**Small self-driving cargo carrier for farms**

**Who and why**
- Integrators adapt it to one farm each, where packers now carry crates by hand.
- It follows a walking person, drives to set points, or is driven by joystick.

**Work**
- 40 kg payload at 1 m/s.
- Ramps up to 8 degrees with a sharp foot and crest, forwards and backwards, loaded or empty.
- Stops from 1 m/s within 0.6 m going down that ramp, and holds there without power.
- Runs 3 hours on a charge. Charges overnight with the battery in place, and can't drive off while plugged in.

**Size**
- At most 750 mm wide, 900 mm long and 1.2 m high. Turns on the spot within a 1.1 m circle.
- Flat load area of at least 580 x 580 mm, no higher than 400 mm.
- Sees the person over a load stacked 400 mm high, and sees obstacles low down ahead.
- At most 50 kg without load, so that two people can lift it.

**Handling**
- An emergency stop to IEC 60947-5-5 that survives a 250 N blow of the palm.
- People will pull at whatever stands above the load: 150 N at its highest point, 200 N lower down.

**Site**
- Concrete and packed paths, in daylight, dry but dusty.
- The integrator adds brackets and sensors without drilling or welding the frame.
- It carries the integrator's standard computer: 117 x 112 x 51 mm, 19 V, two M3 threads 95 mm apart underneath.

**Business**
- 5 a year, at a middle price: pay for drives and safety, save elsewhere.
- The maker is a small machine builder with machining, sheet metal, welding, joinery and printing. Outside suppliers cast, mould, coat and assemble electronics.

# The design

**What the ramp asks**

I budget 45 kg for the empty robot, so it weighs 85 kg loaded, or 834 N. On 8 degrees, gravity takes 834 × sin 8° = 116 N. With about 30 N of rolling resistance, the climb needs some 145 N. Accelerating at 0.5 m/s² adds 43 N.

The 1.1 m turning circle decides where the driven wheels go. Two wheels at one end with castors at the other are simplest. But on a 680 x 780 chassis with the axle 100 mm from the rear, the far corner, rounded to R100, swings at √(240² + 580²) + 100 = 728 mm, a 1.46 m circle. With the drive wheels amidships and a castor near each corner, the rounded corners (R100) swing at 476 mm.

Six wheels on a rigid frame don't work on this ramp. The castors stand about 295 mm before and behind the axle. At the foot, the drive wheels must therefore drop 295 × tan 4° = 20.6 mm below the line of the castors, and at the crest rise as much. So the drive wheels are sprung.

**Grip both loaded and empty**

A vertical slide would put side loads on guide columns. A trailing arm needs only one pin, so each drive hangs on an arm pivoted 110 mm ahead of the axle. An inclined strut pushes on a crank above the pivot, 72 mm from it. It allows 15 mm up and 22 mm down at the wheel. Under load the drop covers the foot. Empty, the castor springs hold the frame 1 to 2 mm higher there, which uses up the margin, so the struts' droop has to be reworked before release. At the crest the castors add 8 mm of their own travel.

The strut spring is 42 mm long fitted and 88 mm free, at 3.8 N/mm: 175 N. At the wheel that is 175 × 72/110 = 115 N, and about 155 N with the arm's own weight. Two such wheels carry 310 N, and the climb would need a friction of 145/310 = 0.47. That is too much on a dusty ramp. A strut preloaded for the full load, at 303 N a wheel, would press with 606 N under a robot that weighs 441 N empty, and lift it off its castors.

So a second, preloaded spring stands behind each wheel. Empty, the frame rides about 4 mm higher on the castor springs, and this spring's cup comes down to its shoulder. The payload sinks the frame, and a tail on the arm picks the cup up, 180 mm from the pivot. The spring gives 36 mm × 2.52 N/mm = 91 N there, or 148 N at the wheel. Loaded, the drive wheels carry about 605 N, and the climb needs 145/605 = 0.24. The castors share the other 229 N, 57 N each.

**The drive in line**

The climb with acceleration takes 188 N × 0.07 m / 2 = 6.6 N m at each 140 mm wheel. Gearless hub motors would be compact, but they would have to give that torque without reduction, and still need a holding brake. I choose a 200 W, 0.64 N m motor on a 20:1 planetary gearbox: 12.8 N m before losses, of which I count on 10. At 3,000 rpm the wheel turns at 150 rpm, which is 1.1 m/s. The gearbox is rated at 30 N m, above the 25 N m peak.

Motor, brake and encoder lie in line with the wheel. Their covers end 62 mm from the centre line, so both drives fit side by side. The gearbox's nose reaches into the hollow hub to 1 mm past the wheel's middle plane, so the tread load passes close to its bearings. They are rated for 2,000 N; half the loaded robot on one wheel is 417 N, and I allow 430 N.

A spring-applied 1 N m brake on each motor gives 20 N m at the wheel. Holding the ramp takes 116 × 0.07 / 2 = 4.1 N m. A latching lever frees the brake for pushing by hand.

**A frame that takes the integrator's bolts**

A welded frame would be stiff, but every added bracket would mean drilling it. I use 30 mm slotted aluminium profile with M6 slot nuts, sawn to length, on an 8 mm tray of 6061. At five a year, laser-cut plate, bent sheet and milled blocks need no dies or patterns. The one mould, for curing the rubber treads onto their hubs, is a simple turned one.

The uprights are drawn down by M8 screws through tray and cross rail. The upper rails carry the deck beams up to 130 mm beyond them. If all 400 N stood on one rail end, it would see 52 N m, or 26 MPa on a section of about 2,000 mm³.

The deck is seven pine boards, 22 mm thick, on two beams 630 mm apart. They weigh about 4.7 kg against 5.8 kg for 5 mm aluminium sheet, and the integrator can drill or replace one. With 400 N in the middle of the narrow 50 mm board, the stress is 63 N m / 4,030 mm³ = 16 MPa. Pine of class C24 bears 24 MPa, but no class is specified yet, so the order must name it.

**Seeing over the load**

The depth camera sits at 992 mm. From there it looks over a 400 mm stack at up to 20 degrees below level. A single mast from the frame would bend 8 mm under the 150 N pull, before any give in its joint, and offers no handhold. A portal 450 mm wide carries a short mast instead. Each post sees 150 × 697 / 2 = 52 N m, or 26 MPa. The lidar hangs upside down under the front cross member, with its window 188 to 228 mm above the floor.

**Stopping and charging**

There are two stop buttons, one at the front and one on the portal. Their contacts lie in series, in two channels that feed a safety relay. It drops the contactor and both brakes, and opens the motor driver's safe torque off input. The front button's 3 mm aluminium plate bears on the deck beam and the rail's end, so a palm pushes on the frame.

That button sits low, at 293 mm. So the second one stands on the portal's left post, with the top of its head 600 mm up. A palm's 250 N gives 150 N m there, no more than the pull at the camera. Its plate overhangs the post: on the head's far edge, 35 mm out, the palm gives 8.75 N m, or 81 MPa. A 2 mm plate would see 182 MPa, enough to bend it.

The 24 V, 20 Ah pack holds 480 Wh. At an estimated mean of 130 W that lasts 3.7 hours. The charger feeds the pack's own port at 4 A, about 5 hours. Its plug bridges two more contacts, which hold the contactor open. A converter makes 19 V for the computer.

Leads between the bays hang under two cross members in hook-and-loop strips. Each lead to an arm arches with slack for the springs' travel. The driver's and battery's plugs are keyed by size.

**Building and servicing it**

Each drive is built on the bench with its pivot pin and blocks, then set on dowels in the tray. Rails, uprights, castor plates and struts follow, then the electrics, upper frame, portal and deck. A wheel comes off with four M5 screws from outside. The battery lifts out upwards, once the deck boards over it, the leads across it and one band with four screws are out of the way.

**Against the brief**

- Following, set points and joystick: camera, lidar and joystick receiver are aboard; to be tested with the software.
- Payload, 1 m/s and torque for the climb: met by calculation, 10 N m rated against 6.6. Grip forwards: to be tested, since I estimate that the ramp's foot needs a friction of 0.30.
- Backing onto the ramp's foot: probably missed, and to be tested. I estimate that it needs a friction of 0.5 to 0.6, which dust may deny. The struts need softer springs that hold more force at full droop, to be worked out against the empty weight. Even if they kept the 310 N of level ground there, instead of 2 × 120 N, it would need about 0.4, so the foot must be tested again with them, on dust.
- Foot, loaded: met in travel. Foot, empty: no margin until the struts' droop is reworked.
- Crest, loaded: met in travel, 15 mm at the arms and 8 at the castors against 20.6, though one pair of castors hangs clear for a moment. Crest, empty: missed in part. I expect the robot to tip 2 to 3 degrees as it goes over. Will the buyer accept that? A cure would cost grip under load.
- Stop within 0.6 m downhill: to be tested. The brakes suffice, 20 N m a wheel against (116 + 85) × 0.07 / 2 = 7 N m; I estimate a friction of 0.41 for 0.5 m. Holding: met by the brakes, 20 N m against 4.1; the tyres need a friction of about 0.2.
- Run time: 3.7 hours, less what the camera and scanners added below will draw, to be confirmed in use. Charging in place, with driving locked out: met.
- Width: met, 680 mm over the frame and under 715 with a video lead that loops out. Length 815 mm, with the upper stop button's guard, and height 1,005 mm: met. Turning circle: met, 1.01 m over that guard.
- Load area 650 x 660 mm at 360 mm: met. View over the stack: met. Low ahead: missed in part, since the lidar scans a single plane about 200 mm up and misses whatever is lower. A second depth camera, low in front, must cover that. Its tilt has to be worked out, and so has its supply: it draws 3.5 W, and the USB hub has about 0.5 W left.
- Mass: to be weighed. I budgeted 45 kg, but the parts may come to about 48, close to the limit. What I add now has to be saved elsewhere.
- Pulls and palm blow: the posts have ample strength, with 26 MPa from the pull, and 250 N × 0.292 m = 73 N m or 37 MPa if one post took the whole palm, against a yield of about 170 MPa; the joints and the stop buttons' thin plates are to be tested. But tipping is missed, since the empty robot can go over: 150 N × 1.005 m = 151 N m at the camera, or 200 N × 0.718 m = 144 N m at the portal, against 441 N × 0.267 m = 118 N m with the castors swung inward. Sideways the castors give only 441 N × 0.225 m = 99 N m, and a palm on the upper stop button 150 N m. Anti-tip feet beyond the wheels and castors must prevent it, yet clear the ramp's foot and stay within the permitted size; their reach and the heights of mast and portal have to be worked out.
- Stop button to IEC 60947-5-5: to be confirmed by its supplier's certificate.
- Fittings without drilling, and the computer's mounting: met.
- Dust and daylight: to be tested, since the electronics stand open under the deck, and low sun may blind the camera and the lidar. Rain is excluded.
- Price: not costed; the parts and the work have to be priced before release.

Some weak spots stay open. The castors' guide bolts hang 16 mm above the floor, so rough ground is out, and each farm's packed paths have to be checked for stones and ruts. Their soft springs must be specially ordered. The struts have no dampers, so bouncing at full speed is to be tested. The upper stop button's guard stands 35 mm behind the frame, so it touches a wall first; the rear scanner must stop the robot before that. Full rated torque could rear the robot, so I lock the driver's ramp for speeding up at 0.5 m/s² before delivery. For slowing down I set 1 m/s², since at 0.5 m/s² a stop from 1 m/s would take 1 m; the torque limit that goes with both is still to be found by test. The lidar is no safety device. That can't stay: scanners that are safety-rated for outdoor use, front and rear, must stop the drives. Their type, places and mass have to be worked out. The deck boards butt without gaps, so they mustn't be stored wet.

To the buyer: the softer strut springs, the struts' longer droop, the low camera, the anti-tip feet, the safety-rated scanners and the savings in mass aren't in the model that follows. All of them hold up its release, and so do the driver's torque limit and the pricing.

design.py (build123d, millimetres) builds the pieces and their assembly, and ends with product, the parts list, where each made piece names the folder of its shop programs. Its other words: bodies: what moves as one, the first standing still; joins: how the copies of a body hold; joints: a tree, each at 0 in the pose drawn; stops: copies that meet at the end of a range; loops: pins that close a linkage; couples: gears, screws, belts and cables; followers: pushed along until they touch; rolls: how it runs on the floor; springs: their two ends; cables: drawn only; order: each copy with the way it comes from, and how far; show: about six seconds of the product at work; along: threaded on before the wire is fixed; carries: the load of its use; yearly: how many are made in a year; spec: the ratings, loads, sizes and flows of such a product; drives: what moves each axis; tools: tool points with their payload; unit: two parts of one bought reducer or screw; tolerances: datums, sizes and fits that matter, by piece. Part 1 of 4:

FILE: design.py
"""Person-following farm cargo robot: two sprung drive wheels, four sprung castors and a pine deck on a slotted frame."""
import math
from contextlib import contextmanager

from build123d import *

# x to the right, y to the rear, z up; the origin lies on the floor midway between the drive wheels.

# ---------------------------------------------------------------- sizes

CLEAR = {3: 3.4, 4: 4.5, 5: 5.5, 6: 6.6, 8: 9}  # clearance holes, ISO 273 medium
PITCH = {3: 0.5, 4: 0.7, 5: 0.8, 6: 1, 8: 1.25, 10: 1.5}  # coarse threads
SINK = 2.24  # countersink over thread diameter, ISO 10642
LEAD_IN = 0.5  # chamfer of seats and shaft ends
EDGE_BREAK = 0.4  # round both faces of the tray and the corner plates, and on the long profiles' sawn ends
MOUTH_BREAK = 0.3  # at the holes of the tray and of those ends

# Slotted profile 30 x 30, slot 8, for hammer nuts
PROFILE, PROFILE_R = 30, 2
HALF = PROFILE / 2
SLOT_W, SLOT_LIP, SLOT_ROOM, SLOT_SIDE, SLOT_DEPTH = 8.2, 2.1, 16.5, 2.7, 9
CORE_D, VOID_D, VOID_AT = 6.8, 4.2, 11.6
CORE_THREAD, CORE_TAPPED, KEY_HOLE = 8, 22, 7  # core screws: the head lies in the other profile's slot, and is turned through a hole
FOOT_HOLE = 8.4  # a screw through tray and cross rail draws each upright down by its core
BRACKET_LEG, BRACKET_W, BRACKET_T, BRACKET_SCREW = 28, 26, 4, 19

# Chassis
WIDTH, LENGTH, CLEARANCE = 680, 780, 40
RAIL_X, CROSS_Y = 155, 195
BAY_Y = CROSS_Y + HALF  # the tray is full width up to here
TRAY_T, TRAY_R = 8, 4
MOTOR_GAP_X, MOTOR_GAP_Y = 56, 38  # opening under each motor
WHEEL_GAP_X, WHEEL_GAP_Y = 262, 78
HOOK_X, HOOK_Y, HOOK_HOLE = 326, 148, 10
CROSS_SCREWS_X = (60, 180, 305)
RAIL_SCREWS_Y = (265, 365)
TRAY_SPARES = [(-105, -225), (-105, -335)]
UPRIGHT_L = 200
TRAY_Z = CLEARANCE + TRAY_T  # top faces, from the floor up
LOWER_Z = TRAY_Z + PROFILE
UNDER_Z = LOWER_Z + UPRIGHT_L  # underside of the upper rails
UPPER_Z = UNDER_Z + PROFILE
BEAM_Z = UPPER_Z + PROFILE
LOWER_RAIL_L = LENGTH / 2 - BAY_Y  # the rails stop at the cross rails, to let the motors pass
MEMBER_L = 2 * RAIL_X - PROFILE

# Corner plates, as at the rear right
PLATE_T, PLATE_R, PLATE_EDGE_R = 10, 100, 2
PLATE_X, PLATE_Y = RAIL_X - HALF, CROSS_Y - HALF  # inner edges
NOTCH_X, NOTCH_Y = 172, 245  # room for the upright and its bracket
PLATE_SCREWS = [(RAIL_X, 290), (RAIL_X, 330), (RAIL_X, 370), (285, CROSS_Y), (325, CROSS_Y)]
PLATE_SPARES = [(RAIL_X, 310), (RAIL_X, 350), (195, 370), (235, 370), (247, 362), (300, 282), (325, 276), (325, 235), (305, CROSS_Y), (245, CROSS_Y)]
COUNTERBORE_D, COUNTERBORE_H = 11, 6
PLATE_Z = LOWER_Z + PLATE_T

# Castors
CASTOR_X, CASTOR_Y, CASTOR_PITCH = 253, 295, (78, 48)
CASTOR_D, CASTOR_W, CASTOR_TRAIL, CASTOR_T = 60, 26, 28, 3
CASTOR_PIVOT, CASTOR_DROOP, CASTOR_LINK_H = -26, 8, 14  # the wheel hangs in a sprung link, which lies on its stop under the full payload
CASTOR_SPRING_AT, CASTOR_SPRING_D, CASTOR_SPRING_WIRE, CASTOR_SPRING_L, CASTOR_SPRING_Z = -12, 16, 3.2, 33, -53
CASTOR_SWING = math.degrees(math.asin(CASTOR_DROOP / (CASTOR_TRAIL - CASTOR_PIVOT)))
CASTOR_BOLT_D, CASTOR_BOLT_HEAD, CASTOR_BOLT_HEAD_H = 8, 13, 3  # a guide bolt holds the spring in, and its head stops the link when the wheel leaves the ground
CASTOR_SLOT_W, CASTOR_SLOT_RUN = 8.5, 1.5  # the link's spring seat swings on that bolt

# Deck
DECK_W, DECK_T, DECK_FRONT = 650, 22, -320
DECK_L = 660
BOARD_W, BOARD_SCREW = 100, 15
CENTRE_BOARD_W = DECK_W - 6 * BOARD_W
DECK_REAR, DECK_Y, DECK_Z = DECK_FRONT + DECK_L, DECK_FRONT + DECK_L / 2, BEAM_Z + DECK_T

# Portal, mast and camera
PORTAL_W, MAST_L, HEAD_L = 450, 240, 150
POST_L = 380  # the portal's posts
PORTAL_Y, POST_X = DECK_REAR + HALF, PORTAL_W / 2 - HALF
POST_KEY_HOLES = [(side * POST_X, (0, 1, 0)) for side in (-1, 1)]  # along the bar, and the way across it
BAR_KEY_HOLES, SILL_KEY_HOLES = POST_KEY_HOLES + [(0, (0, 1, 0))], POST_KEY_HOLES + [(side * RAIL_X, (1, 0, 0)) for side in (-1, 1)]
PORTAL_Z = UPPER_Z + POST_L + PROFILE
HEAD_Z = PORTAL_Z + MAST_L + HALF
CAP_L, CAP_WALL, CAP_END, CAP_PLAY = 27, 1.6, 3, 0.2
CAMERA_W, CAMERA_H, CAMERA_RISE, CAMERA_PITCH = 90, 25, 19, 45  # two M3, 45 apart: the camera's rear face
MOUNT_T, MOUNT_R = 4, 4  # the lidar plate's thickness; corners of the small plates
CAMERA_PLATE_T, CAMERA_THREAD = 5, 3.5  # the camera takes 3 mm of screw at most
CAMERA_PLATE_W, CAMERA_PLATE_LOW, CAMERA_PLATE_HIGH, CAMERA_PLATE_PITCH = 68, -9, 27, 50

# Lidar, from the front cross member's slot
LIDAR_W, LIDAR_BODY_H, LIDAR_H, LIDAR_Y, LIDAR_PITCH = 60, 46, 86, -14, 40
LIDAR_PLATE_W, LIDAR_PLATE_FRONT, LIDAR_PLATE_REAR, LIDAR_PLATE_PITCH = 94, -45, 15, 76
LIDAR_BLOCK_W, LIDAR_SOCKET_Y, LIDAR_SOCKET_Z, LIDAR_PLUG_L = 46, 40, -16, 20  # an M12 socket in each end of the connector block
LIDAR_SPARES = [(-35, -21), (35, -21)]

# Stop button, in a 22.3 hole to IEC 60947-5-1
STOP_X, STOP_DROP, STOP_HOLE, STOP_SCREW_PITCH = 190, 30, 22.3, 18
UPPER_STOP_Z = 580  # the second button, on the portal's left post
STOP_PLATE_T, STOP_PLATE_D = 3, 78  # it backs the whole guard; in front it bears on the deck beam and the rail's end, and on the portal it overhangs the post
GUARD_D, GUARD_H, GUARD_WALL, GUARD_BASE, GUARD_GAP, GUARD_SILL, GUARD_R = 80, 46, 2.8, 2, 40, 14, 8
STOP_PANEL = STOP_PLATE_T + GUARD_BASE

# Drive; "out" is measured outward along the axle from the reducer's mounting face
WHEEL_D, WHEEL_W, TREAD_R, TREAD_CROWN = 140, 40, 5, 0.5
AXLE_Z, FACE_X, WHEEL_X = WHEEL_D / 2, 269, 318
HUB_D, DISH_D, DISH_H = 104, 88, 1.5
NOSE_D, NOSE_OUT, NOSE_FLANGE = 58, 50, 64  # the reducer's nose reaches into the wheel, so that its bearings lie under the tread
OUTPUT_D, OUTPUT_OUT, OUTPUT_CIRCLE, OUTPUT_TAPPED, OUTPUT_DOWEL = 40, 54, 31.5, 10, 8  # output flange to ISO 9409-1-31.5-4-M5
HOLLOW_D, HOLLOW_OUT, HUB_BORE, RECESS_D, RECESS_OUT = 84, 51, 20, 44, 62.5
WHEEL_DOWEL_L, DIAMOND_SHANK, DIAMOND_HEAD = 14, 5.02, 4.98  # a diamond pin: its shank is pressed into the hub, and its head slides into the flange, both 5 H7
HUB_DOWEL_DEPTH, KNOCK_OUT_D = 6.5, 3.4  # it stops on a shoulder, and is shut in once the wheel is on
DIAMOND_L, DIAMOND_LAND, DIAMOND_W = WHEEL_DOWEL_L - HUB_DOWEL_DEPTH, 1.5, 3.6  # the head is relieved along the wheel's radius, so that it doesn't fight the pilot
RIB_D, RIB_W, ANCHOR_D, ANCHOR_CIRCLE, ANCHORS = 120, 10, 5, 112, 12  # a pierced rib locks the tread, round the rim and across it
HUB_IN, HUB_OUT = WHEEL_X - WHEEL_W / 2 - FACE_X, WHEEL_X + WHEEL_W / 2 - FACE_X
FLANGE, PILOT_D, FLANGE_CIRCLE = 60, 50, 70  # servo flange 60: pilot 50, four M5 on 70
FLANGE_PITCH = FLANGE_CIRCLE / math.sqrt(2)
REDUCER_L, MOTOR_L, MOTOR_FLANGE_T, RATIO = 49, 100, 8, 20
SHAFT_D, SHAFT_L, SHAFT_PLAY = 14, 24, 0.02  # the motor's keyed shaft slides into the reducer's input hub
CLAMP_D, CLAMP_W, CLAMP_OUT, CLAMP_SLIT, CLAMP_ROOM = 34, 12, -32, 1, 38  # that hub's slit collar, and its room in the housing
CLAMP_ARM, CLAMP_SEAT, CLAMP_TAPPED = 11, 4, 10  # an M4 across the slit draws it shut, at 4 N m
ACCESS_D, ACCESS_SEAT, ACCESS_SPOT = 8, 23.5, 11  # the screw is reached from above, through a plugged hole
ENCODER_D, ENCODER_L, ENCODER_FLANGE_T, GLAND_AT, GLAND_H = 40, 16, 2, 70, 8
ENCODER_SLEEVE_D = 4.5  # steel sleeves in the encoder's plastic flange bear the brake's screws
COVER_W, COVER_L, COVER_R, COVER_WALL, COVER_LAP = 64, 66, 16, 1.5, 8
SHIELD_W, COVER_PLAY, COVER_SCREW_PITCH = 58.5, 0.25, 14  # hood and pan sit on the motor's end shield
COVER_LEADS, LEAD_SLOT_W, LEVER_SLOT_L = (22.5, 46), 5, 24  # the brake's and the encoder's leads rise through an open slot
VENT_W, VENT_L, VENTS_Y, DRAIN_D = 3, 40, (5, 11), 4
LEVER_AT, LEVER_R, LEVER_L, LEVER_W, LEVER_T, LEVER_SWING = 23, 23, 60, 7, 3, 30  # the brake's hand release

# Spring strut, along its axis from the lower eye
STRUT_X, STRUT_Y, STRUT_RISE, STRUT_L, STRUT_ANGLE = 273, -248, 20, 122, 15
STRUT_BUMP, STRUT_DROOP = 10, 14.5  # 15 up and 22 down at the wheel; an 8 degree ramp takes 20.5 at its foot, and at its crest, where the castors give 8 of it
EYE_D, EYE_W, EYE_FLAT, EYE_BORE, EYE_PIN = 20, 12, 12, 10, 8
SEAT_D, SEAT_T, COLLAR_AT, COLLAR_T = 30, 5, 20, 4
SPRING_D, SPRING_WIRE, SPRING_L, SPRING_FREE, SPRING_COILS = 30, 2.7, 42, 88, 7  # 3.8 N/mm: each wheel presses with 155 N, and with 120 N at full droop
SPRING_AT = COLLAR_AT + COLLAR_T
SPIGOT_D, ROD_D, ROD_END, ROD_PLAY = 22, 10, 100, 0.04
BODY_AT, THREAD_END, THREAD_PITCH, BODY_BORE, BODY_DEPTH = 50, 76.5, 1.5, 10.2, 62.5  # M20 x 1.5
GUIDE_D, GUIDE_L = 12, 15
BUSH_OVERSIZE = 0.04  # of each bush over its H7 seat
CROSS_PIN_D, CROSS_PIN_AT, ROD_SLOT_W, BUMP_GIVE = 4, 79, 4.2, 2
SLOT_SLACK = (ROD_SLOT_W - CROSS_PIN_D) / 2
ROD_SLOT = (CROSS_PIN_AT - STRUT_BUMP - BUMP_GIVE, CROSS_PIN_AT + STRUT_DROOP - SLOT_SLACK)  # centres of the slot's ends
BUMP_D, BUMP_T = 20, 6
BUMP_AT = BODY_AT - STRUT_BUMP - BUMP_T
STRUT_WAY = Vector(0, math.cos(math.radians(STRUT_ANGLE)), math.sin(math.radians(STRUT_ANGLE)))
LOW_EYE = Vector(0, STRUT_Y, PLATE_Z + STRUT_RISE)
TOP_EYE = LOW_EYE + STRUT_WAY * STRUT_L
EARS_W, EARS_GAP, EAR_R = 30, 12.5, 10
CLEVIS_W, CLEVIS_FRONT, CLEVIS_REAR, CLEVIS_T, CLEVIS_R = 62, -14, 34, 8, 3
CLEVIS_SCREWS = [(x, y) for x in (-24, 24) for y in (0, 26)]

# Swing arm, as on the right; the yoke is measured from the pivot's axis in the strut's plane
PIVOT_Y = -110
PIVOT = Vector(0, PIVOT_Y, AXLE_Z)
CRANK = TOP_EYE - PIVOT
YOKE_IN, YOKE_OUT, YOKE_BOSS, YOKE_BACK, YOKE_R = -63, EARS_W / 2, 14, 22, 11
WALL_IN, WALL_T, WALL_TOP = -49, 12, 60
YOKE_SCREWS = [(x, z) for x in (-32, -20) for z in (24, 50)]
YOKE_DOWELS, DOWEL_D, DOWEL_L, SHORT_DOWEL_L = [(2, 24), (2, 50)], 5, 24, 16  # each is pressed in to the end of its reamed seat
BUSH_D, BUSH_FLANGE_T, PIN_D, PIN_PLAY, END_PLAY = 18, 3, 12, 0.02, 0.25
BLOCK_T, BLOCK_W, BLOCK_H, BLOCK_R, BLOCK_PITCH, BLOCK_THREAD, BLOCK_DRILLED = 13.5, 32, 35, 3, 20, 14, 16
BLOCK_DOWEL_DEPTH = 9  # each block turns on its dowel into line with the pin before its screws are tightened
BLOCKS_X = (STRUT_X + YOKE_IN - BUSH_FLANGE_T - END_PLAY - BLOCK_T / 2, STRUT_X + YOKE_OUT + BUSH_FLANGE_T + END_PLAY + BLOCK_T / 2)
GROOVE_D, GROOVE_W, PIN_END = 11.5, 1.1, 3  # for DIN 471 12 x 1
GROOVE_AT = (BLOCKS_X[1] - BLOCKS_X[0] + BLOCK_T) / 2 + END_PLAY
PIN_L = 2 * (GROOVE_AT + PIN_END)
CHEEK_T, CHEEK_HALF, CHEEK_R, FOOT_IN, FOOT_T = 12, 33, 12, -37, 15  # motor bracket, from the axle
FOOT_Y = PIVOT_Y + YOKE_BACK
TAIL_END, TAIL_LOW, TAIL_TOP, TAIL_ROOT, TAIL_R = 76, -9, 11, 40, 6  # the tail lifts the load spring's cup
CHEEK = [(FOOT_Y, WALL_TOP, 0), (FOOT_Y, YOKE_BOSS, 0), (FOOT_Y + 2 * FOOT_T, YOKE_BOSS, CHEEK_R), (-CHEEK_HALF, -CHEEK_HALF, CHEEK_R), (CHEEK_HALF, -CHEEK_HALF, CHEEK_R),
         (TAIL_END, TAIL_LOW, TAIL_R), (TAIL_END, TAIL_TOP, TAIL_R), (TAIL_ROOT, TAIL_TOP, YOKE_R), (CHEEK_HALF, CHEEK_HALF, CHEEK_R), (-CHEEK_HALF, CHEEK_HALF, CHEEK_R), (FOOT_Y + 2 * FOOT_T, WALL_TOP, CHEEK_R)]
YOKE = [(YOKE_IN, -YOKE_BOSS, 0), (YOKE_OUT, -YOKE_BOSS, 0), (YOKE_OUT, CRANK.Z + EAR_R, 0), (-YOKE_OUT, CRANK.Z + EAR_R, 0), (-YOKE_OUT, WALL_TOP, YOKE_R),
        (WALL_IN, WALL_TOP, 0), (WALL_IN, YOKE_BOSS, YOKE_R), (YOKE_IN, YOKE_BOSS, 0)]

# Load spring behind each wheel. Empty, the robot stands 4 higher on its castors' springs, and the cup rests on the guide's shoulder;
# the payload sinks the frame, and the arm's tail takes the spring over
LOAD_GUIDE_X, LOAD_GUIDE_Y, CUP_DROP, CUP_RISE = 268, 89, 6.5, 26
CUP_D, CUP_T, CUP_H, CUP_SLEEVE, CUP_BORE = 48, 6, 32, 22, 10.2
CUP_Z = AXLE_Z + TAIL_TOP
LOAD_GUIDE_D, LOAD_GUIDE_L, LOAD_GUIDE_THREAD, PEDESTAL_D, PEDESTAL_H = 10, 124, 27, 18, CUP_Z - CUP_DROP - TRAY_Z
PEDESTAL_TAPPED, PEDESTAL_DRILLED, TOMMY_D, TOMMY_Z = 12, 15, 4, 21.5  # M6 from below; a bar in the cross hole holds it meanwhile
LOAD_SPRING_D, LOAD_SPRING_WIRE, LOAD_SPRING_L, LOAD_SPRING_FREE, LOAD_SPRING_COILS = 28, 2.4, 64, 100, 8  # 2.5 N/mm: 148 N more at each wheel
LOAD_SEAT_T, LOAD_SEAT_BORE = 3, 10.5
LOAD_SEAT_Z = CUP_Z + CUP_T + LOAD_SPRING_L

# Bent sheet: each is given by its middle line; the inner radius is one thickness
SHEET_T = 2
FENDER_W, FENDER_FOOT_W, FENDER_Y, FENDER_H, FENDER_FOOT, FENDER_WAIST = 46, 30, 82, 118, 22, (14, 46)
FENDER_SCREWS = [(x, side * (FENDER_Y + 14)) for x in (-22, -8) for side in (-1, 1)]  # from the outer edge
BATTERY_W, BATTERY_D, BATTERY_H, BATTERY_Y = 250, 110, 90, 110
CRADLE_W, CRADLE_LIP, CRADLE_PLAY = 300, 24, 0.5
BAND_W, BAND_FOOT, PAD_T, PAD_SQUEEZED, PAD_L = 40, 22, 4, 2.8, 230  # battery band and its pad
BAND_SCREWS = [(side * (BATTERY_W / 2 + 17), y) for side in (-1, 1) for y in (-11, 11)]
WRAP_HALF, WRAP_H, WRAP_FOOT, WRAP_W = 70, 8, 24, 20  # hook-and-loop strips hold the leads under two cross members, high over the battery
TRUNK_MEMBER_Y = 20
PANEL_W, PANEL_H, PANEL_FOOT, PANEL_Y, PANEL_AXIS = 220, 76, 24, 370, 44  # rear panel, set in from the edge
PANEL_SCREWS = [(x, -15) for x in (-95, 95)]
ISOLATOR_X, RESET_X, CHARGE_X = 55, -10, -60
CHARGE_D, CHARGE_FLANGE, CHARGE_FLANGE_T, CHARGE_FRONT, CHARGE_L, CHARGE_GROOVE = 23.6, (26, 31), 3, 3, 21, (19, 16, 12)  # XLR socket, D size: hole 24, two M3 on 19 x 24
CHARGE_SCREWS = [(-9.5, 12), (9.5, -12)]
PANEL_HOLES = [(ISOLATOR_X, 0, 22.3), (RESET_X, 0, 16.2), (CHARGE_X, 0, 24)] + [(CHARGE_X + x, -y, CLEAR[3]) for x, y in CHARGE_SCREWS]
COMPUTER_W, COMPUTER_D, COMPUTER_H, COMPUTER_Y = 112, 117, 51, -284
COMPUTER_SCREWS = [(-47.5, 0), (47.5, 0)]  # two M3, 95 apart: the computer's mounting holes
CLIP_T, CLIP_W, CLIP_FOOT, CLIP_LIP = 1.5, 24, 13, 8
CLIP_SCREWS = [(x, -8.5) for x in (-6, 6)]


def hat(half, height, foot):
    """Middle line of a hat section that stands on z = 0."""
    return [(-half - foot, SHEET_T / 2), (-half, SHEET_T / 2), (-half, height), (half, height), (half, SHEET_T / 2), (half + foot, SHEET_T / 2)]


FENDER_LINE = hat(FENDER_Y, FENDER_H, FENDER_FOOT)
BAND_LINE = hat(BATTERY_W / 2 + CRADLE_PLAY + SHEET_T / 2, BATTERY_H + PAD_SQUEEZED + SHEET_T / 2, BAND_FOOT)
CRADLE_LINE = [(side * (BATTERY_D / 2 + CRADLE_PLAY + SHEET_T / 2), z) for side, z in ((-1, CRADLE_LIP), (-1, SHEET_T / 2), (1, SHEET_T / 2), (1, CRADLE_LIP))]
PANEL_LINE = [(-PANEL_FOOT, SHEET_T / 2), (-SHEET_T / 2, SHEET_T / 2), (-SHEET_T / 2, PANEL_H)]
CLIP_GAP = 1.5  # from the computer's side to the middle of the clip
CLIP_LINE = [(-CLIP_FOOT - 1, CLIP_T / 2), (-CLIP_GAP, CLIP_T / 2), (-CLIP_GAP, COMPUTER_H + CLIP_T / 2), (CLIP_LIP, COMPUTER_H + CLIP_T / 2)]

# Interface board and its carrier, from the middle of the four posts
CARRIER_W, CARRIER_FRONT, CARRIER_REAR, CARRIER_T, CARRIER_R = 118, -45, 54, 3, 3
PCB_LEFT, PCB_RIGHT, PCB_HALF, PCB_T, PCB_R, PCB_HOLE = -35, 48, 45, 1.6, 2, 3.2
POST_PITCH, PCB_Y = (60, 78), -288
HEADERS_Y = {"left brake": -9.5, "right brake": 1.6, "contactor": 11.6, "charger": 19.6, "safety": 28.6, "supply": 38.4}  # keyed headers along the right edge, a size for each job
CONTROLLER_Y, SERIAL_X = -25, -18  # the controller's USB socket faces right; the driver's serial header stands in line with it

# Cased units on the tray: x, y, width, depth, height; two M4 through ears beside the case
EAR_T, EAR_OUT = 3, 7
UNITS = {
    "Motor driver": (0, -128, 220, 96, 32),
    "Inertial sensor": (0, 0, 36, 30, 12),
    "Main fuse": (98, 238, 46, 24, 22),
    "Fuse block": (2, 248, 84, 56, 30),
    "Contactor": (-98, 244, 44, 44, 48),
    "Computer converter": (92, 306, 60, 44, 24),
    "Control converter": (1, 306, 46, 36, 20),
    "Safety relay": (-88, 300, 75, 23, 110),
    "Braking resistor": (200, 145, 50, 28, 16),
}

TERMINAL_H = 4
TERMINALS = {  # on top of each case, from its middle
    "Motor driver": {"left motor": (-88, 36), "left encoder": (-48, 36), "plus": (-18, 40), "minus": (0, 40), "resistor": (18, 40), "right encoder": (48, 36), "right motor": (88, 36),
                     "enable": (-34, 8), "serial": (-18, -40)},
    "Inertial sensor": {"usb": (0, 0)},
    "Main fuse": {"in": (14, 0), "out": (-14, 0)},
    "Fuse block": {"plus": (32, 18), "computer": (32, -18), "control": (10, 18), "contactor": (-32, 18), "minus": (-32, -18), "driver minus": (-2, -18)},
    "Contactor": {"in": (12, 12), "out": (12, -12), "coil": (-12, -12), "mirror": (-12, 12)},
    "Computer converter": {"in": (-20, -14), "out": (20, -14)},
    "Control converter": {"in": (0, 10), "relay": (-16, -10), "board": (5, -10), "lidar": (16, -10)},
    "Safety relay": {"mirror": (-30, 0), "upper stop": (-24, 7), "stop": (-18, 0), "enable": (-6, 0), "run": (6, 0), "reset": (18, 0), "supply": (30, 0)},
    "Braking resistor": {"leads": (-14, -6)},
    "Battery": {"power": (95, 40), "charge": (-100, 40)},
}
# Keyed plugs, each of its own width and depth, so that none enters another's socket; the other leads are screwed on
KEYED_PLUGS = {"Motor plug": (30, 12), "Encoder plug": (15, 6), "Enable plug": (11, 8), "Serial plug": (8, 9), "Battery plug": (21, 13), "Charge plug": (13, 7)}
KEYED = {"left motor": "Motor plug", "right motor": "Motor plug", "left encoder": "Encoder plug", "right encoder": "Encoder plug", "enable": "Enable plug", "serial": "Serial plug"}
BATTERY_KEYED = {"power": "Battery plug", "charge": "Charge plug"}
KEYED_NOSE, KEYED_H, LATCH_W = 8, 14, 5
ISOLATOR_L, ISOLATOR_NUT_T = 40, 5

# Plugs: the nose's width and height; the computer's sockets: side, y, z, kind
PLUGS, PLUG_NOSE, PLUG_L = {"USB": (12, 4.5), "HDMI": (14, 4.5), "RJ45": (11.7, 8), "DC": (5.5, 5.5)}, 8, 32
SOCKETS = {"Adapter plug": (-1, -18, 36, "USB"), "Camera plug": (1, 40, 38, "USB"), "Video plug": (1, 16, 40, "HDMI"), "Board plug": (1, -11, 40, "USB"), "Hub plug": (1, -36, 36, "USB"),
           "Power plug": (1, 38, 16, "DC"), "Speaker plug": (1, -36, 16, "USB"), "Sensor plug": (1, 10, 16, "USB")}
PLUG_GRIP = 0.04  # the shell's springs press on a plug
HUB_PORTS = (-30, -5, 20, 45)

# Screws: kind, thread, length. Those that clamp metal go in with medium thread lock, and the dowels with retaining compound.
SCREWS = {"Frame screw": ("cap", 6, 12), "Tray screw": ("countersunk", 6, 16), "Deck screw": ("countersunk", 5, 30), "Block screw": ("button", 5, 20), "Yoke screw": ("cap", 5, 25),
          "Reducer screw": ("cap", 5, 20), "Motor screw": ("cap", 5, 16), "Wheel screw, thread lock": ("cap", 5, 16), "Unit screw, thread lock": ("cap", 4, 10), "Brake screw": ("cap", 3, 40), "Button screw": ("button", 3, 8),
          "Small countersunk screw": ("countersunk", 3, 8), "Computer screw": ("countersunk", 3, 12), "Stop plate screw": ("cap", 6, 10), "Core screw": ("button", CORE_THREAD, 20),
          "Foot screw": ("countersunk", CORE_THREAD, 55), "Clamp screw, thread lock": ("cap", 4, 10)}

# Small units that are taped or tied on
SPEAKER_AT, HUB_AT, TRANSMITTER_AT = Vector(95, -364, TRAY_Z), Vector(190, -294, PLATE_Z), Vector(253, -365, PLATE_Z)
TRANSMITTER_W, TRANSMITTER_LEAN, TAPE_T = 52, 26, 1.5
ADAPTER_W, ADAPTER_D, ADAPTER_H, ADAPTER_Z = 24, 20, 76, 108
MAST_TIES, UPRIGHT_TIES, ADAPTER_TIES = (768, 908), (130, 150), (124, 164)
POST_TIES = (430, 470)
COIL_AT, COIL_R, COIL_TIE_ANGLE = Vector(-213, -292, 110), 45, 30  # spare lead on the left plate

# Test load: six cartons and two weights of 5 kg each, and two straps
CARTON_W, CARTON_L, CARTON_H, FLAT_CARTON_H, CARTON_X, CARTON_Y = 358, 475, 132, 104, 189, 83
LOAD_X, LOAD_Z = CARTON_X + CARTON_W / 2, DECK_Z + FLAT_CARTON_H + 2 * CARTON_H
WEIGHT_W, WEIGHT_D, WEIGHT_H, WEIGHTS_X, WEIGHT_Y = 152, 76, 92, (-63, 92), -231
STRAP_W, STRAP_T, STRAPS_Y, HOOK_TOP = 35, 1.2, (-85, 165), 132
HOOK_R, HOOK_WIRE, HOOK_Z = 9, 5, CLEARANCE + 4
REEL_D, REEL_L, REEL_X, REEL_Y, REEL_Z = 70, 68, 338, -133, 110

# Motor brake, to its data sheet
SPRING_BRAKE_OD = 56  # coil body's diameter
SPRING_BRAKE_L = 29  # length from the mounting face
SPRING_BRAKE_PCD = 48  # circle of the three mounting screws
SPRING_BRAKE_HOLE = 3.2  # hole for a mounting screw
SPRING_BRAKE_SLEEVE = 5.5  # diameter of the spacer sleeves round the screws
SPRING_BRAKE_FLANGE = 0  # thickness of the steel flange on z = 0; 0 if the disc rubs on the machine's own face
SPRING_BRAKE_DISC = 5  # friction disc's thickness
SPRING_BRAKE_PLATE = 3  # armature plate's thickness
SPRING_BRAKE_GAP = 0.15  # air gap when braked
SPRING_BRAKE_BORE = 8  # hub's bore, H7
SPRING_BRAKE_KEY = 2  # keyway's width
SPRING_BRAKE_KH = 1  # keyway's depth in the hub
SPRING_BRAKE_HUB = 14  # hub's outer diameter
SPRING_BRAKE_HL = 10  # hub's length
SPRING_BRAKE_WIRE = 1.3  # lead's outer diameter

# Stop button: one piece, with its contacts inside and an M12 socket at the back
EMERGENCY_STOP_D = 22  # threaded body in the hole
EMERGENCY_STOP_COLLAR = 29.5  # collar diameter
EMERGENCY_STOP_COLLAR_H = 11  # collar height
EMERGENCY_STOP_HEAD = 40  # mushroom head diameter
EMERGENCY_STOP_HEAD_H = 19  # head height
EMERGENCY_STOP_RISE = 39  # head's top above the panel, without a key
EMERGENCY_STOP_TRAVEL = 5  # travel to the latch
EMERGENCY_STOP_PANEL = 2  # panel thickness that it is drawn for
EMERGENCY_STOP_MAX_PANEL = 5  # thickest panel
EMERGENCY_STOP_NUT = 27  # fixing ring diameter
EMERGENCY_STOP_NUT_H = 6  # fixing ring height
EMERGENCY_STOP_DEEP = 40  # depth behind the panel's front
EMERGENCY_STOP_BARREL = 20  # contact barrel, which passes through the hole and the ring

# Reset button, to its data sheet
PANEL_PUSH_BUTTON_BARREL = 16  # barrel thread, major diameter
PANEL_PUSH_BUTTON_HEAD = 18  # head diameter
PANEL_PUSH_BUTTON_HEAD_H = 2  # head height
PANEL_PUSH_BUTTON_BUTTON = 12  # button diameter
PANEL_PUSH_BUTTON_RAISE = 3  # how far the button stands above the head
PANEL_PUSH_BUTTON_TRAVEL = 2.5  # button travel
PANEL_PUSH_BUTTON_THREAD_L = 15  # threaded length behind the panel's front
PANEL_PUSH_BUTTON_DEPTH = 26  # depth behind the panel's front, without the tabs
PANEL_PUSH_BUTTON_TABS = [[-4.0, 0], [0, 0], [4.0, 0]]  # tabs' places, x and y
PANEL_PUSH_BUTTON_TAB_L = 7  # tab length
PANEL_PUSH_BUTTON_NUT = 18  # nut across flats
PANEL_PUSH_BUTTON_PANEL = 2  # panel thickness for which the nut is drawn
PANEL_PUSH_BUTTON_RING = []  # diameter of the light ring, on lit sizes

# The strut's cross pin, to its data sheet; it is 4.4 to 4.6 across before it is driven in
SPRING_PIN_D = CROSS_PIN_D  # nominal diameter: that of the drilled hole
SPRING_PIN_L = EYE_D  # length
SPRING_PIN_WALL = 0.8  # wall thickness
SPRING_PIN_CHAMFER = 0.75  # length of the tapered ends
SPRING_PIN_SLOT = 0.48  # slot width, fitted

# Board standoff, to its data sheet
HEXAGON_STANDOFF_M = 3  # thread, major diameter
HEXAGON_STANDOFF_L = 20  # length
HEXAGON_STANDOFF_AF = 5.5  # width across flats
HEXAGON_STANDOFF_DEPTH = 10.0  # thread depth from each end; half of L where it runs right through

PCB_Z = TRAY_Z + COMPUTER_H + TAPE_T + CARRIER_T + HEXAGON_STANDOFF_L
BRAKE_SCREWS = [(SPRING_BRAKE_PCD / 2 * math.cos(math.radians(a)), SPRING_BRAKE_PCD / 2 * math.sin(math.radians(a))) for a in (30, 150, 270)]
on_output = lambda angle: (OUTPUT_CIRCLE / 2 * math.cos(math.radians(angle)), OUTPUT_CIRCLE / 2 * math.sin(math.radians(angle)))
WHEEL_SCREWS, WHEEL_DOWEL = [on_output(angle) for angle in (45, 135, 225, 315)], on_output(0)
UP, DOWN, FRONT, REAR, RIGHT, LEFT = Vector(0, 0, 1), Vector(0, 0, -1), Vector(0, -1, 0), Vector(0, 1, 0), Vector(1, 0, 0), Vector(-1, 0, 0)
ON, UNDER = (Align.CENTER, Align.CENTER, Align.MIN), (Align.CENTER, Align.CENTER, Align.MAX)
SIDES = {"left": -1, "right": 1}
CORNERS = [(sx, sy) for sy in (-1, 1) for sx in (-1, 1)]


def four(points):
    """The points in all four quarters."""
    return [(sx * x, sy * y) for x, y in points for sx, sy in CORNERS]


def grid(x, y, pitch):
    return [(x + dx, y + dy) for dx, dy in four([(pitch[0] / 2, pitch[1] / 2)])]


def unit_screws(name):
    x, y, width, _, _ = UNITS[name]
    return [(x + side * (width / 2 + EAR_OUT), y) for side in (-1, 1)]


def board_screws(width):
    across = (0,) if width < BOARD_W else (BOARD_SCREW - width / 2, width / 2 - BOARD_SCREW)
    return [(x, end * (DECK_L / 2 - HALF)) for x in across for end in (-1, 1)]


# Holes in the tray and the corner plates
TRAY_RAIL_SCREWS = four([(x, CROSS_Y) for x in CROSS_SCREWS_X] + [(RAIL_X, y) for y in RAIL_SCREWS_Y])
TRAY_BLOCK_DOWELS = [(side * x, PIVOT_Y) for x in BLOCKS_X for side in (-1, 1)]
TRAY_BLOCK_SCREWS = [(x, y + end * BLOCK_PITCH / 2) for x, y in TRAY_BLOCK_DOWELS for end in (-1, 1)]
TRAY_GUIDE_SCREWS = [(side * LOAD_GUIDE_X, LOAD_GUIDE_Y) for side in (-1, 1)]
TRAY_FENDER_SCREWS = [(side * (WIDTH / 2 + x), y) for side in (-1, 1) for x, y in FENDER_SCREWS]
TRAY_BAND_SCREWS = [(x, BATTERY_Y + y) for x, y in BAND_SCREWS]
TRAY_PANEL_SCREWS = [(x, PANEL_Y + y) for x, y in PANEL_SCREWS]
TRAY_SUNK = {8: four([(RAIL_X, CROSS_Y)]), 6: TRAY_RAIL_SCREWS + TRAY_GUIDE_SCREWS, 3: [(x, COMPUTER_Y + y) for x, y in COMPUTER_SCREWS]}
TRAY_M4 = TRAY_FENDER_SCREWS + TRAY_BAND_SCREWS + TRAY_PANEL_SCREWS + TRAY_SPARES + [p for name in UNITS for p in unit_screws(name)]
TRAY_M3 = [(x, COMPUTER_Y + end * (COMPUTER_D / 2 - y)) for end in (-1, 1) for x, y in CLIP_SCREWS]
PLATE_M6 = grid(CASTOR_X, CASTOR_Y, CASTOR_PITCH)
PLATE_M5 = PLATE_SPARES + [(STRUT_X + x, -STRUT_Y - y) for x, y in CLEVIS_SCREWS]


# ---------------------------------------------------------------- shared sketches


def outline(corners):
    """A closed outline through corners (x, y, radius)."""
    with BuildSketch() as sketch:
        Polygon(*[(x, y) for x, y, _ in corners], align=None)
        for x, y, radius in corners:
            if radius:
                fillet(sketch.vertices().sort_by_distance((x, y, 0))[0], radius)
    return sketch.sketch


def plate_outline(width, low, high, radius):
    return outline([(-width / 2, low, radius), (width / 2, low, radius), (width / 2, high, radius), (-width / 2, high, radius)])


def folded(line, thickness):
    """Section of a bent sheet about its middle line."""
    with BuildSketch() as section:
        with BuildLine():
            FilletPolyline(*line, radius=1.5 * thickness)
        trace(line_width=thickness)
    return section.sketch


def profile_section():
    floor = SLOT_ROOM / 2 - (SLOT_DEPTH - SLOT_LIP - SLOT_SIDE)
    side = [(HALF + 1, SLOT_W / 2), (HALF - SLOT_LIP, SLOT_W / 2), (HALF - SLOT_LIP, SLOT_ROOM / 2), (HALF - SLOT_LIP - SLOT_SIDE, SLOT_ROOM / 2), (HALF - SLOT_DEPTH, floor)]
    with BuildSketch() as section:
        RectangleRounded(PROFILE, PROFILE, PROFILE_R)
        with PolarLocations(0, 4):
            Polygon(*side, *[(x, -y) for x, y in reversed(side)], align=None, mode=Mode.SUBTRACT)
        Circle(CORE_D / 2, mode=Mode.SUBTRACT)
        with GridLocations(2 * VOID_AT, 2 * VOID_AT, 2, 2):
            Circle(VOID_D / 2, mode=Mode.SUBTRACT)
    return section.sketch


def tray_outline():
    quarter = [(MOTOR_GAP_X, MOTOR_GAP_Y, 2 * TRAY_R), (WHEEL_GAP_X, MOTOR_GAP_Y, TRAY_R), (WHEEL_GAP_X, WHEEL_GAP_Y, 2 * TRAY_R), (WIDTH / 2, WHEEL_GAP_Y, TRAY_R / 2),
               (WIDTH / 2, BAY_Y, TRAY_R / 2), (RAIL_X + HALF, BAY_Y, TRAY_R), (RAIL_X + HALF, LENGTH / 2, TRAY_R / 2)]
    half = quarter + [(-x, y, r) for x, y, r in reversed(quarter)]
    with BuildSketch() as sketch:
        add(outline(half + [(-x, -y, r) for x, y, r in half]))
        with Locations(*four([(HOOK_X, HOOK_Y)])):
            Circle(HOOK_HOLE / 2, mode=Mode.SUBTRACT)
    return sketch.sketch


def block_outline():
    return outline([(-BLOCK_W / 2, 0, 0), (BLOCK_W / 2, 0, 0), (BLOCK_W / 2, BLOCK_H, BLOCK_R), (-BLOCK_W / 2, BLOCK_H, BLOCK_R)])


def corner_outline(hand):
    corners = [(NOTCH_X, PLATE_Y, PLATE_EDGE_R), (WIDTH / 2, PLATE_Y, PLATE_EDGE_R), (WIDTH / 2, LENGTH / 2, PLATE_R), (PLATE_X, LENGTH / 2, PLATE_EDGE_R), (PLATE_X, NOTCH_Y, PLATE_EDGE_R), (NOTCH_X, NOTCH_Y, TRAY_R)]
    return outline([(hand * x, y, r) for x, y, r in corners[::hand]])


# ---------------------------------------------------------------- made pieces: frame and deck


def profile(length, tapped=(), key_holes=(), screw_holes=()):
    """A length along z; its core is tapped at the ends -1 and 1, and drilled across for the key or the shank of a core screw."""
    with BuildPart() as bar:
        extrude(profile_section(), amount=length / 2, both=True)
        for end in tapped:
            with Locations((0, 0, end * (length - CORE_TAPPED) / 2)):
                Cylinder(CORE_THREAD / 2, CORE_TAPPED, mode=Mode.SUBTRACT)
        for along, way in key_holes:
            with Locations(Plane((0, 0, along), z_dir=way)):
                Hole(KEY_HOLE / 2)
        for along in screw_holes:
            with Locations(Plane((0, 0, along), z_dir=REAR)):
                Hole(FOOT_HOLE / 2)
    return bar.part


def make_cross_rail():
    return profile(WIDTH, screw_holes=(-RAIL_X, RAIL_X))


def make_lower_rail():
    return profile(LOWER_RAIL_L)


def make_upright():
    return profile(UPRIGHT_L, [-1])


def make_upper_rail():
    return profile(DECK_L, [1])


def make_cross_member():
    return profile(MEMBER_L)


def make_deck_beam():
    return profile(DECK_W)


def make_portal_sill():
    return profile(PORTAL_W, key_holes=SILL_KEY_HOLES)


def make_portal_bar():
    return profile(PORTAL_W, key_holes=BAR_KEY_HOLES)


def make_portal_post():
    return profile(POST_L, [-1, 1])


def make_mast():
    return profile(MAST_L, [-1])


def make_head_bar():
    return profile(HEAD_L)


def deck_board(width):
    with BuildPart() as board:
        Box(width, DECK_L, DECK_T, align=UNDER)
        with Locations(*board_screws(width)):
            CounterSinkHole(CLEAR[5] / 2, SINK * 5 / 2, counter_sink_angle=90)
    return board.part


def make_deck_board():
    return deck_board(BOARD_W)


def make_centre_board():
    return deck_board(CENTRE_BOARD_W)


def rims(plate):
    """The edges round both faces of a plate."""
    levels = plate.edges().group_by(Axis.Z)
    return levels[0] + levels[-1]


def make_tray():
    with BuildPart() as tray:
        extrude(tray_outline(), amount=TRAY_T, dir=UP)
        chamfer(rims(tray), EDGE_BREAK)
        for size, points in TRAY_SUNK.items():
            with Locations(*[Location((x, y, 0), (180, 0, 0)) for x, y in points]):
                CounterSinkHole(CLEAR[size] / 2, SINK * size / 2, counter_sink_angle=90)
        for size, points in ((4, TRAY_M4), (3, TRAY_M3), (CLEAR[5], TRAY_BLOCK_SCREWS)):
            with Locations(*points):
                Hole(size / 2)
        with Locations(*[(x, y, TRAY_T) for x, y in TRAY_BLOCK_DOWELS]):
            CounterSinkHole(DOWEL_D / 2, DOWEL_D / 2 + LEAD_IN, counter_sink_angle=90)
    return tray.part


def corner_plate(hand):
    with BuildPart() as plate:
        extrude(corner_outline(1), amount=PLATE_T, dir=UP)
        chamfer(rims(plate), EDGE_BREAK)
        with Locations(*[(x, y, PLATE_T) for x, y in PLATE_SCREWS]):
            CounterBoreHole(CLEAR[6] / 2, COUNTERBORE_D / 2, COUNTERBORE_H)
        for size, points in ((6, PLATE_M6), (5, PLATE_M5)):
            with Locations(*points):
                Hole(size / 2)
        if hand < 0:
            mirror(about=Plane.YZ, mode=Mode.REPLACE)
    return plate.part


def make_corner_plate_a():
    return corner_plate(1)


def make_corner_plate_b():
    return corner_plate(-1)


def make_fender():
    low, high = FENDER_WAIST
    with BuildPart() as fender:
        extrude(Plane.YZ * folded(FENDER_LINE, SHEET_T), amount=FENDER_W, dir=LEFT)
        with BuildSketch(Plane.XZ):  # the feet are narrower, to pass the pivot block
            Polygon((-FENDER_W, 0), (-FENDER_FOOT_W, 0), (-FENDER_FOOT_W, low), (-FENDER_W, high), align=None)
        extrude(amount=FENDER_Y + FENDER_FOOT, both=True, mode=Mode.SUBTRACT)
        with Locations(*FENDER_SCREWS):
            Hole(CLEAR[4] / 2)
    return fender.part


# ---------------------------------------------------------------- made pieces: suspension and wheel


def mouths(part, size):
    """The round edges of this diameter."""
    return part.edges().filter_by(GeomType.CIRCLE).filter_by(lambda e: math.isclose(2 * e.radius, size))


def make_pivot_block():
    axis = AXLE_Z - TRAY_Z
    with BuildPart() as block:
        with BuildSketch(Plane.YZ):
            add(block_outline())
            with Locations((0, axis)):
                Circle(PIN_D / 2, mode=Mode.SUBTRACT)
        extrude(amount=BLOCK_T / 2, both=True)
        chamfer(block.edges().filter_by(GeomType.CIRCLE).filter_by(lambda e: e.radius == PIN_D / 2), LEAD_IN)
        with Locations(*[(0, end * BLOCK_PITCH / 2, 0) for end in (-1, 1)]):  # M5 from below
            Cylinder(5 / 2, BLOCK_THREAD, align=ON, mode=Mode.SUBTRACT)
            Cylinder((5 - PITCH[5]) / 2, BLOCK_DRILLED, align=ON, mode=Mode.SUBTRACT)
        with Locations(Rot(180, 0, 0)):  # dowel seat
            CounterSinkHole(DOWEL_D / 2, DOWEL_D / 2 + LEAD_IN, BLOCK_DOWEL_DEPTH, 90)
        with Locations(Location((0, 0, axis), (90, 0, 0))):  # M5 set screw from the front
            Cylinder(5 / 2, BLOCK_W / 2, align=ON, mode=Mode.SUBTRACT)
    return block.part


def make_pivot_pin():
    with BuildPart() as pin:
        Cylinder((PIN_D - PIN_PLAY) / 2, PIN_L)
        chamfer(pin.edges().filter_by(GeomType.CIRCLE), LEAD_IN)
        with BuildSketch(Plane.XZ):
            with Locations(*[(PIN_D / 2, end * (GROOVE_AT + GROOVE_W / 2)) for end in (-1, 1)]):
                Rectangle(PIN_D - GROOVE_D, GROOVE_W)
        revolve(axis=Axis.Z, mode=Mode.SUBTRACT)
    return pin.part


def yoke(hand):
    wall = YOKE_BACK - WALL_T
    with BuildPart() as part:
        with BuildSketch(Plane.YZ):  # pivot boss, wall and crank
            add(outline([(-YOKE_BOSS, -YOKE_BOSS, 0), (YOKE_BACK, -YOKE_BOSS, 0), (YOKE_BACK, CRANK.Z + EAR_R, 0), (wall, CRANK.Z + EAR_R, 0), (wall, YOKE_BOSS, 0), (-YOKE_BOSS, YOKE_BOSS, 0)]))
        extrude(amount=-YOKE_IN, both=True)
        extrude(Plane.XZ * outline(YOKE), amount=YOKE_BACK, both=True, mode=Mode.INTERSECT)
        for side in (-1, 1):  # ears for the strut
            with BuildSketch(Plane.YZ.offset(side * EARS_GAP / 2)):
                with Locations((CRANK.Y, CRANK.Z)):
                    Circle(EAR_R)
                    Rectangle(wall - CRANK.Y, 2 * EAR_R, align=(Align.MIN, Align.CENTER))
                    Circle(EYE_PIN / 2, mode=Mode.SUBTRACT)
            extrude(amount=side * (EARS_W - EARS_GAP) / 2)
        with Locations(Plane.YZ):
            Hole(BUSH_D / 2)
        chamfer(part.edges().filter_by(GeomType.CIRCLE).filter_by(lambda e: e.radius == BUSH_D / 2), LEAD_IN)
        with BuildSketch(Plane.XZ.offset(-YOKE_BACK)):
            with Locations(*YOKE_SCREWS):
                Circle(CLEAR[5] / 2)
            with Locations(*YOKE_DOWELS):
                Circle(DOWEL_D / 2)
        extrude(amount=WALL_T, mode=Mode.SUBTRACT)
        chamfer(mouths(part, DOWEL_D).group_by(Axis.Y)[-1] + mouths(part, EYE_PIN).group_by(Axis.X)[-1], LEAD_IN)
        if hand < 0:
            mirror(about=Plane.YZ, mode=Mode.REPLACE)
    return part.part


def make_right_yoke():
    return yoke(1)


def make_left_yoke():
    return yoke(-1)


def motor_bracket(hand):
    shift = STRUT_X - FACE_X
    with BuildPart() as part:
        with BuildSketch(Plane.YZ):  # cheek, with the reducer's pilot and screw holes
            add(outline(CHEEK))
            Circle(NOSE_D / 2, mode=Mode.SUBTRACT)
            with GridLocations(FLANGE_PITCH, FLANGE_PITCH, 2, 2):
                Circle(CLEAR[5] / 2, mode=Mode.SUBTRACT)
        extrude(amount=CHEEK_T)
        chamfer(mouths(part, NOSE_D).sort_by(Axis.X)[0], LEAD_IN)
        with Locations((0, FOOT_Y, YOKE_BOSS)):  # foot
            Box(-FOOT_IN, FOOT_T, WALL_TOP - YOKE_BOSS, align=(Align.MAX, Align.MIN, Align.MIN))
        with BuildSketch(Plane.XZ.offset(-FOOT_Y)):
            with Locations(*[(x + shift, z) for x, z in YOKE_SCREWS]):
                Circle(5 / 2)
            with Locations(*[(x + shift, z) for x, z in YOKE_DOWELS]):
                Circle(DOWEL_D / 2)
        extrude(amount=-FOOT_T, mode=Mode.SUBTRACT)
        chamfer(mouths(part, DOWEL_D).group_by(Axis.Y)[0].group_by(Axis.X)[-1], LEAD_IN)
        if hand < 0:
            mirror(about=Plane.YZ, mode=Mode.REPLACE)
    return part.part


def make_right_motor_bracket():
    return motor_bracket(1)


def make_left_motor_bracket():
    return motor_bracket(-1)

def make_clevis():
    with BuildPart() as clevis:
        extrude(plate_outline(CLEVIS_W, CLEVIS_FRONT, CLEVIS_REAR, CLEVIS_R), amount=CLEVIS_T, dir=UP)
        with Locations(*CLEVIS_SCREWS):
            Hole(CLEAR[5] / 2)
        for side in (-1, 1):
            with BuildSketch(Plane.YZ.offset(side * EARS_GAP / 2)):
                with Locations((0, STRUT_RISE)):
                    Circle(EAR_R)
                    Rectangle(2 * EAR_R, STRUT_RISE, align=(Align.CENTER, Align.MAX))
                    Circle(EYE_PIN / 2, mode=Mode.SUBTRACT)
            extrude(amount=side * (EARS_W - EARS_GAP) / 2)
        ends = mouths(clevis, EYE_PIN).group_by(Axis.X)
        chamfer(ends[0] + ends[-1], LEAD_IN)
    return clevis.part


def strut_eye(way, length):
    """A ball-ended shank with two flats and a bush seat at z = 0, running up (1) or down (-1) for length."""
    with BuildPart() as eye:
        Sphere(EYE_D / 2)
        Cylinder(EYE_D / 2, length, align=ON if way > 0 else UNDER)
        with Locations(*[(side * (EYE_W + EYE_D) / 2, 0, 0) for side in (-1, 1)]):
            Box(EYE_D, EYE_D, 2 * EYE_FLAT, mode=Mode.SUBTRACT)
        with Locations(Plane.YZ):
            Hole(EYE_BORE / 2)
        chamfer(mouths(eye, EYE_BORE).group_by(Axis.X)[-1], LEAD_IN)
    return eye.part


def make_strut_rod():
    rod = (ROD_D - ROD_PLAY) / 2
    with BuildPart() as part:
        add(strut_eye(1, COLLAR_AT))
        with BuildSketch(Plane.XZ):  # spring collar, spigot and rod
            Polygon((0, COLLAR_AT), (SEAT_D / 2, COLLAR_AT), (SEAT_D / 2, SPRING_AT), (SPIGOT_D / 2, SPRING_AT), (SPIGOT_D / 2, BUMP_AT), (rod, BUMP_AT),
                    (rod, ROD_END - LEAD_IN), (rod - LEAD_IN, ROD_END), (0, ROD_END), align=None)
        revolve(axis=Axis.Z)
        with BuildSketch(Plane.YZ):  # the cross pin meets the slot's far end at full droop
            SlotCenterPoint((0, sum(ROD_SLOT) / 2), (0, ROD_SLOT[1]), ROD_SLOT_W)
        extrude(amount=ROD_D, both=True, mode=Mode.SUBTRACT)
    return part.part


def make_strut_body():
    mouth = BODY_AT - STRUT_L
    with BuildPart() as part:
        add(strut_eye(-1, -mouth))
        with Locations((0, 0, mouth)):
            Cylinder(BODY_BORE / 2, BODY_DEPTH, align=ON, mode=Mode.SUBTRACT)
            Cylinder(GUIDE_D / 2, GUIDE_L, align=ON, mode=Mode.SUBTRACT)
        chamfer(part.edges().group_by(Axis.Z)[0], LEAD_IN)
        with Locations(Location((0, 0, CROSS_PIN_AT - STRUT_L), (0, 90, 0))):
            Hole(CROSS_PIN_D / 2)
    return part.part


def make_spring_seat():
    with BuildPart() as seat:  # knurled; two are jammed on the strut's thread
        Cylinder(SEAT_D / 2, SEAT_T, align=ON)
        Hole(EYE_D / 2)
    return seat.part


def make_spring():
    with BuildPart() as spring:  # the room that its coils take, as fitted
        Cylinder(SPRING_D / 2, SPRING_L, align=ON)
        Hole(SPRING_D / 2 - SPRING_WIRE)
    return spring.part


def make_bump_ring():
    with BuildPart() as ring:
        Cylinder(BUMP_D / 2, BUMP_T, align=ON)
        Hole(ROD_D / 2)
    return ring.part


def make_load_guide():
    rod = LOAD_GUIDE_D / 2
    with BuildPart() as guide:
        with BuildSketch(Plane.XZ):
            Polygon((0, 0), (PEDESTAL_D / 2, 0), (PEDESTAL_D / 2, PEDESTAL_H), (rod, PEDESTAL_H), (rod, LOAD_GUIDE_L - 2 * LEAD_IN), (rod - 2 * LEAD_IN, LOAD_GUIDE_L), (0, LOAD_GUIDE_L), align=None)
        revolve(axis=Axis.Z)
        Cylinder(6 / 2, PEDESTAL_TAPPED, align=ON, mode=Mode.SUBTRACT)
        Cylinder((6 - PITCH[6]) / 2, PEDESTAL_DRILLED, align=ON, mode=Mode.SUBTRACT)
        with Locations(Location((0, 0, TOMMY_Z), (0, 90, 0))):
            Hole(TOMMY_D / 2)
    return guide.part


def flanged_sleeve(flange_d, flange_t, height, bore):
    """A flange on z = 0, and a sleeve that centres the load spring."""
    with BuildPart() as part:
        Cylinder(flange_d / 2, flange_t, align=ON)
        Cylinder(CUP_SLEEVE / 2, height, align=ON)
        chamfer(part.edges().group_by(Axis.Z)[-1], LEAD_IN)
        Hole(bore / 2)
        chamfer(mouths(part, bore).sort_by(Axis.Z)[0], LEAD_IN)
    return part.part


def make_load_cup():
    return flanged_sleeve(CUP_D, CUP_T, CUP_H, CUP_BORE)


def make_load_seat():
    return flanged_sleeve(LOAD_SPRING_D, LOAD_SEAT_T, 2 * LOAD_SEAT_T, LOAD_SEAT_BORE)


def make_load_spring():
    with BuildPart() as spring:  # the room that its coils take, as fitted
        Cylinder(LOAD_SPRING_D / 2, LOAD_SPRING_L, align=ON)
        Hole(LOAD_SPRING_D / 2 - LOAD_SPRING_WIRE)
    return spring.part


def tread_rib():
    """The hub's rib, about the middle of the tread."""
    with BuildPart() as rib:
        Cylinder(RIB_D / 2, RIB_W)
        Hole(HOLLOW_D / 2)
        with PolarLocations(ANCHOR_CIRCLE / 2, ANCHORS):
            Hole(ANCHOR_D / 2)
    return rib.part


def make_wheel_hub():
    seat = OUTPUT_D / 2
    with BuildPart() as hub:
        with BuildSketch(Plane.XZ):
            Polygon((HOLLOW_D / 2, HUB_IN), (HUB_D / 2, HUB_IN), (HUB_D / 2, HUB_OUT), (DISH_D / 2, HUB_OUT), (DISH_D / 2 - DISH_H, HUB_OUT - DISH_H), (RECESS_D / 2, HUB_OUT - DISH_H),
                    (RECESS_D / 2, RECESS_OUT), (HUB_BORE / 2, RECESS_OUT), (HUB_BORE / 2, OUTPUT_OUT), (seat, OUTPUT_OUT), (seat, HOLLOW_OUT + LEAD_IN), (seat + LEAD_IN, HOLLOW_OUT),
                    (HOLLOW_D / 2, HOLLOW_OUT), align=None)
        revolve(axis=Axis.Z)
        with Locations((0, 0, WHEEL_X - FACE_X)):
            add(tread_rib())
        with Locations(*WHEEL_SCREWS):
            Hole(CLEAR[5] / 2)
        with Locations(Location((*WHEEL_DOWEL, OUTPUT_OUT), (180, 0, 0))):
            CounterSinkHole(DOWEL_D / 2, DOWEL_D / 2 + LEAD_IN, HUB_DOWEL_DEPTH, 90)
            Hole(KNOCK_OUT_D / 2)
            with Locations((0, 0, -HUB_DOWEL_DEPTH)):  # the drill's cone is the shoulder
                Cone(0, DOWEL_D / 2 - 0.1, 0.3 * (DOWEL_D - 0.2), align=UNDER, mode=Mode.SUBTRACT)
    return hub.part


def make_tyre():
    rim, half = WHEEL_D / 2 - TREAD_CROWN, WHEEL_W / 2
    with BuildPart() as tyre:  # solid rubber, cured round the hub's rib and through its holes; the rim is left bare, blasted and primed
        with BuildSketch(Plane.XZ) as section:
            with BuildLine():
                Polyline((rim, -half), (HUB_D / 2, -half), (HUB_D / 2, half), (rim, half))
                ThreePointArc((rim, half), (WHEEL_D / 2, 0), (rim, -half))
            make_face()
            fillet(section.vertices().group_by(Axis.X)[-1], TREAD_R)
        revolve(axis=Axis.Z)
        add(tread_rib(), mode=Mode.SUBTRACT)
    return tyre.part


def cover_half(way):
    """The upper (1) or lower (-1) half of the cover over brake and encoder; its mouth lies at z = 0."""
    with BuildPart() as cover:
        with BuildSketch():
            RectangleRounded(COVER_W, COVER_W, COVER_R)
        extrude(amount=-COVER_L)
        chamfer(cover.edges().group_by(Axis.Z)[0], 1)
        for top, room in ((0, SHIELD_W + 2 * COVER_PLAY), (-COVER_LAP, COVER_W - 2 * COVER_WALL)):
            with BuildSketch(Plane.XY.offset(top)):
                RectangleRounded(room, room, COVER_R - (COVER_W - room) / 2)
            extrude(amount=COVER_WALL - COVER_L - top, mode=Mode.SUBTRACT)
        with Locations(*[Location((side * COVER_SCREW_PITCH / 2, 0, -COVER_LAP / 2), (90, 0, 0)) for side in (-1, 1)]):
            Hole(CLEAR[3] / 2)
        split(bisect_by=Plane((0, way * COVER_PLAY, 0), z_dir=(0, way, 0)))
    return cover.part


def make_brake_hood():
    with BuildPart() as hood:  # it lifts off, past the leads and the release lever
        add(cover_half(1))
        with BuildSketch(Plane.XZ):
            SlotCenterPoint((0, 0), (0, -COVER_LEADS[1]), LEAD_SLOT_W)
            with Locations((0, -COVER_LAP - LEVER_AT)):
                SlotOverall(LEVER_SLOT_L, LEAD_SLOT_W)
        extrude(amount=-COVER_W, mode=Mode.SUBTRACT)
        with BuildSketch(Plane.YZ):
            with Locations(*[(y, -(COVER_L + COVER_LAP) / 2) for y in VENTS_Y]):
                SlotOverall(VENT_L, VENT_W, rotation=90)
        extrude(amount=COVER_W, both=True, mode=Mode.SUBTRACT)
    return hood.part


def make_brake_pan():
    with BuildPart() as pan:  # it drops out through the tray's opening
        add(cover_half(-1))
        with Locations(Location((0, 0, -COVER_LEADS[1]), (90, 0, 0))):
            Hole(DRAIN_D / 2)
    return pan.part


# ---------------------------------------------------------------- made pieces: mounts and electrics


def make_end_cap():
    room = PROFILE + 2 * CAP_PLAY
    with BuildPart() as cap:
        with BuildSketch():
            RectangleRounded(room + 2 * CAP_WALL, room + 2 * CAP_WALL, PROFILE_R + CAP_WALL)
        extrude(amount=CAP_L)
        chamfer(cap.edges().group_by(Axis.Z)[0], LEAD_IN)
        with BuildSketch(Plane.XY.offset(CAP_END)):
            RectangleRounded(room, room, PROFILE_R)
        extrude(amount=CAP_L, mode=Mode.SUBTRACT)
    return cap.part
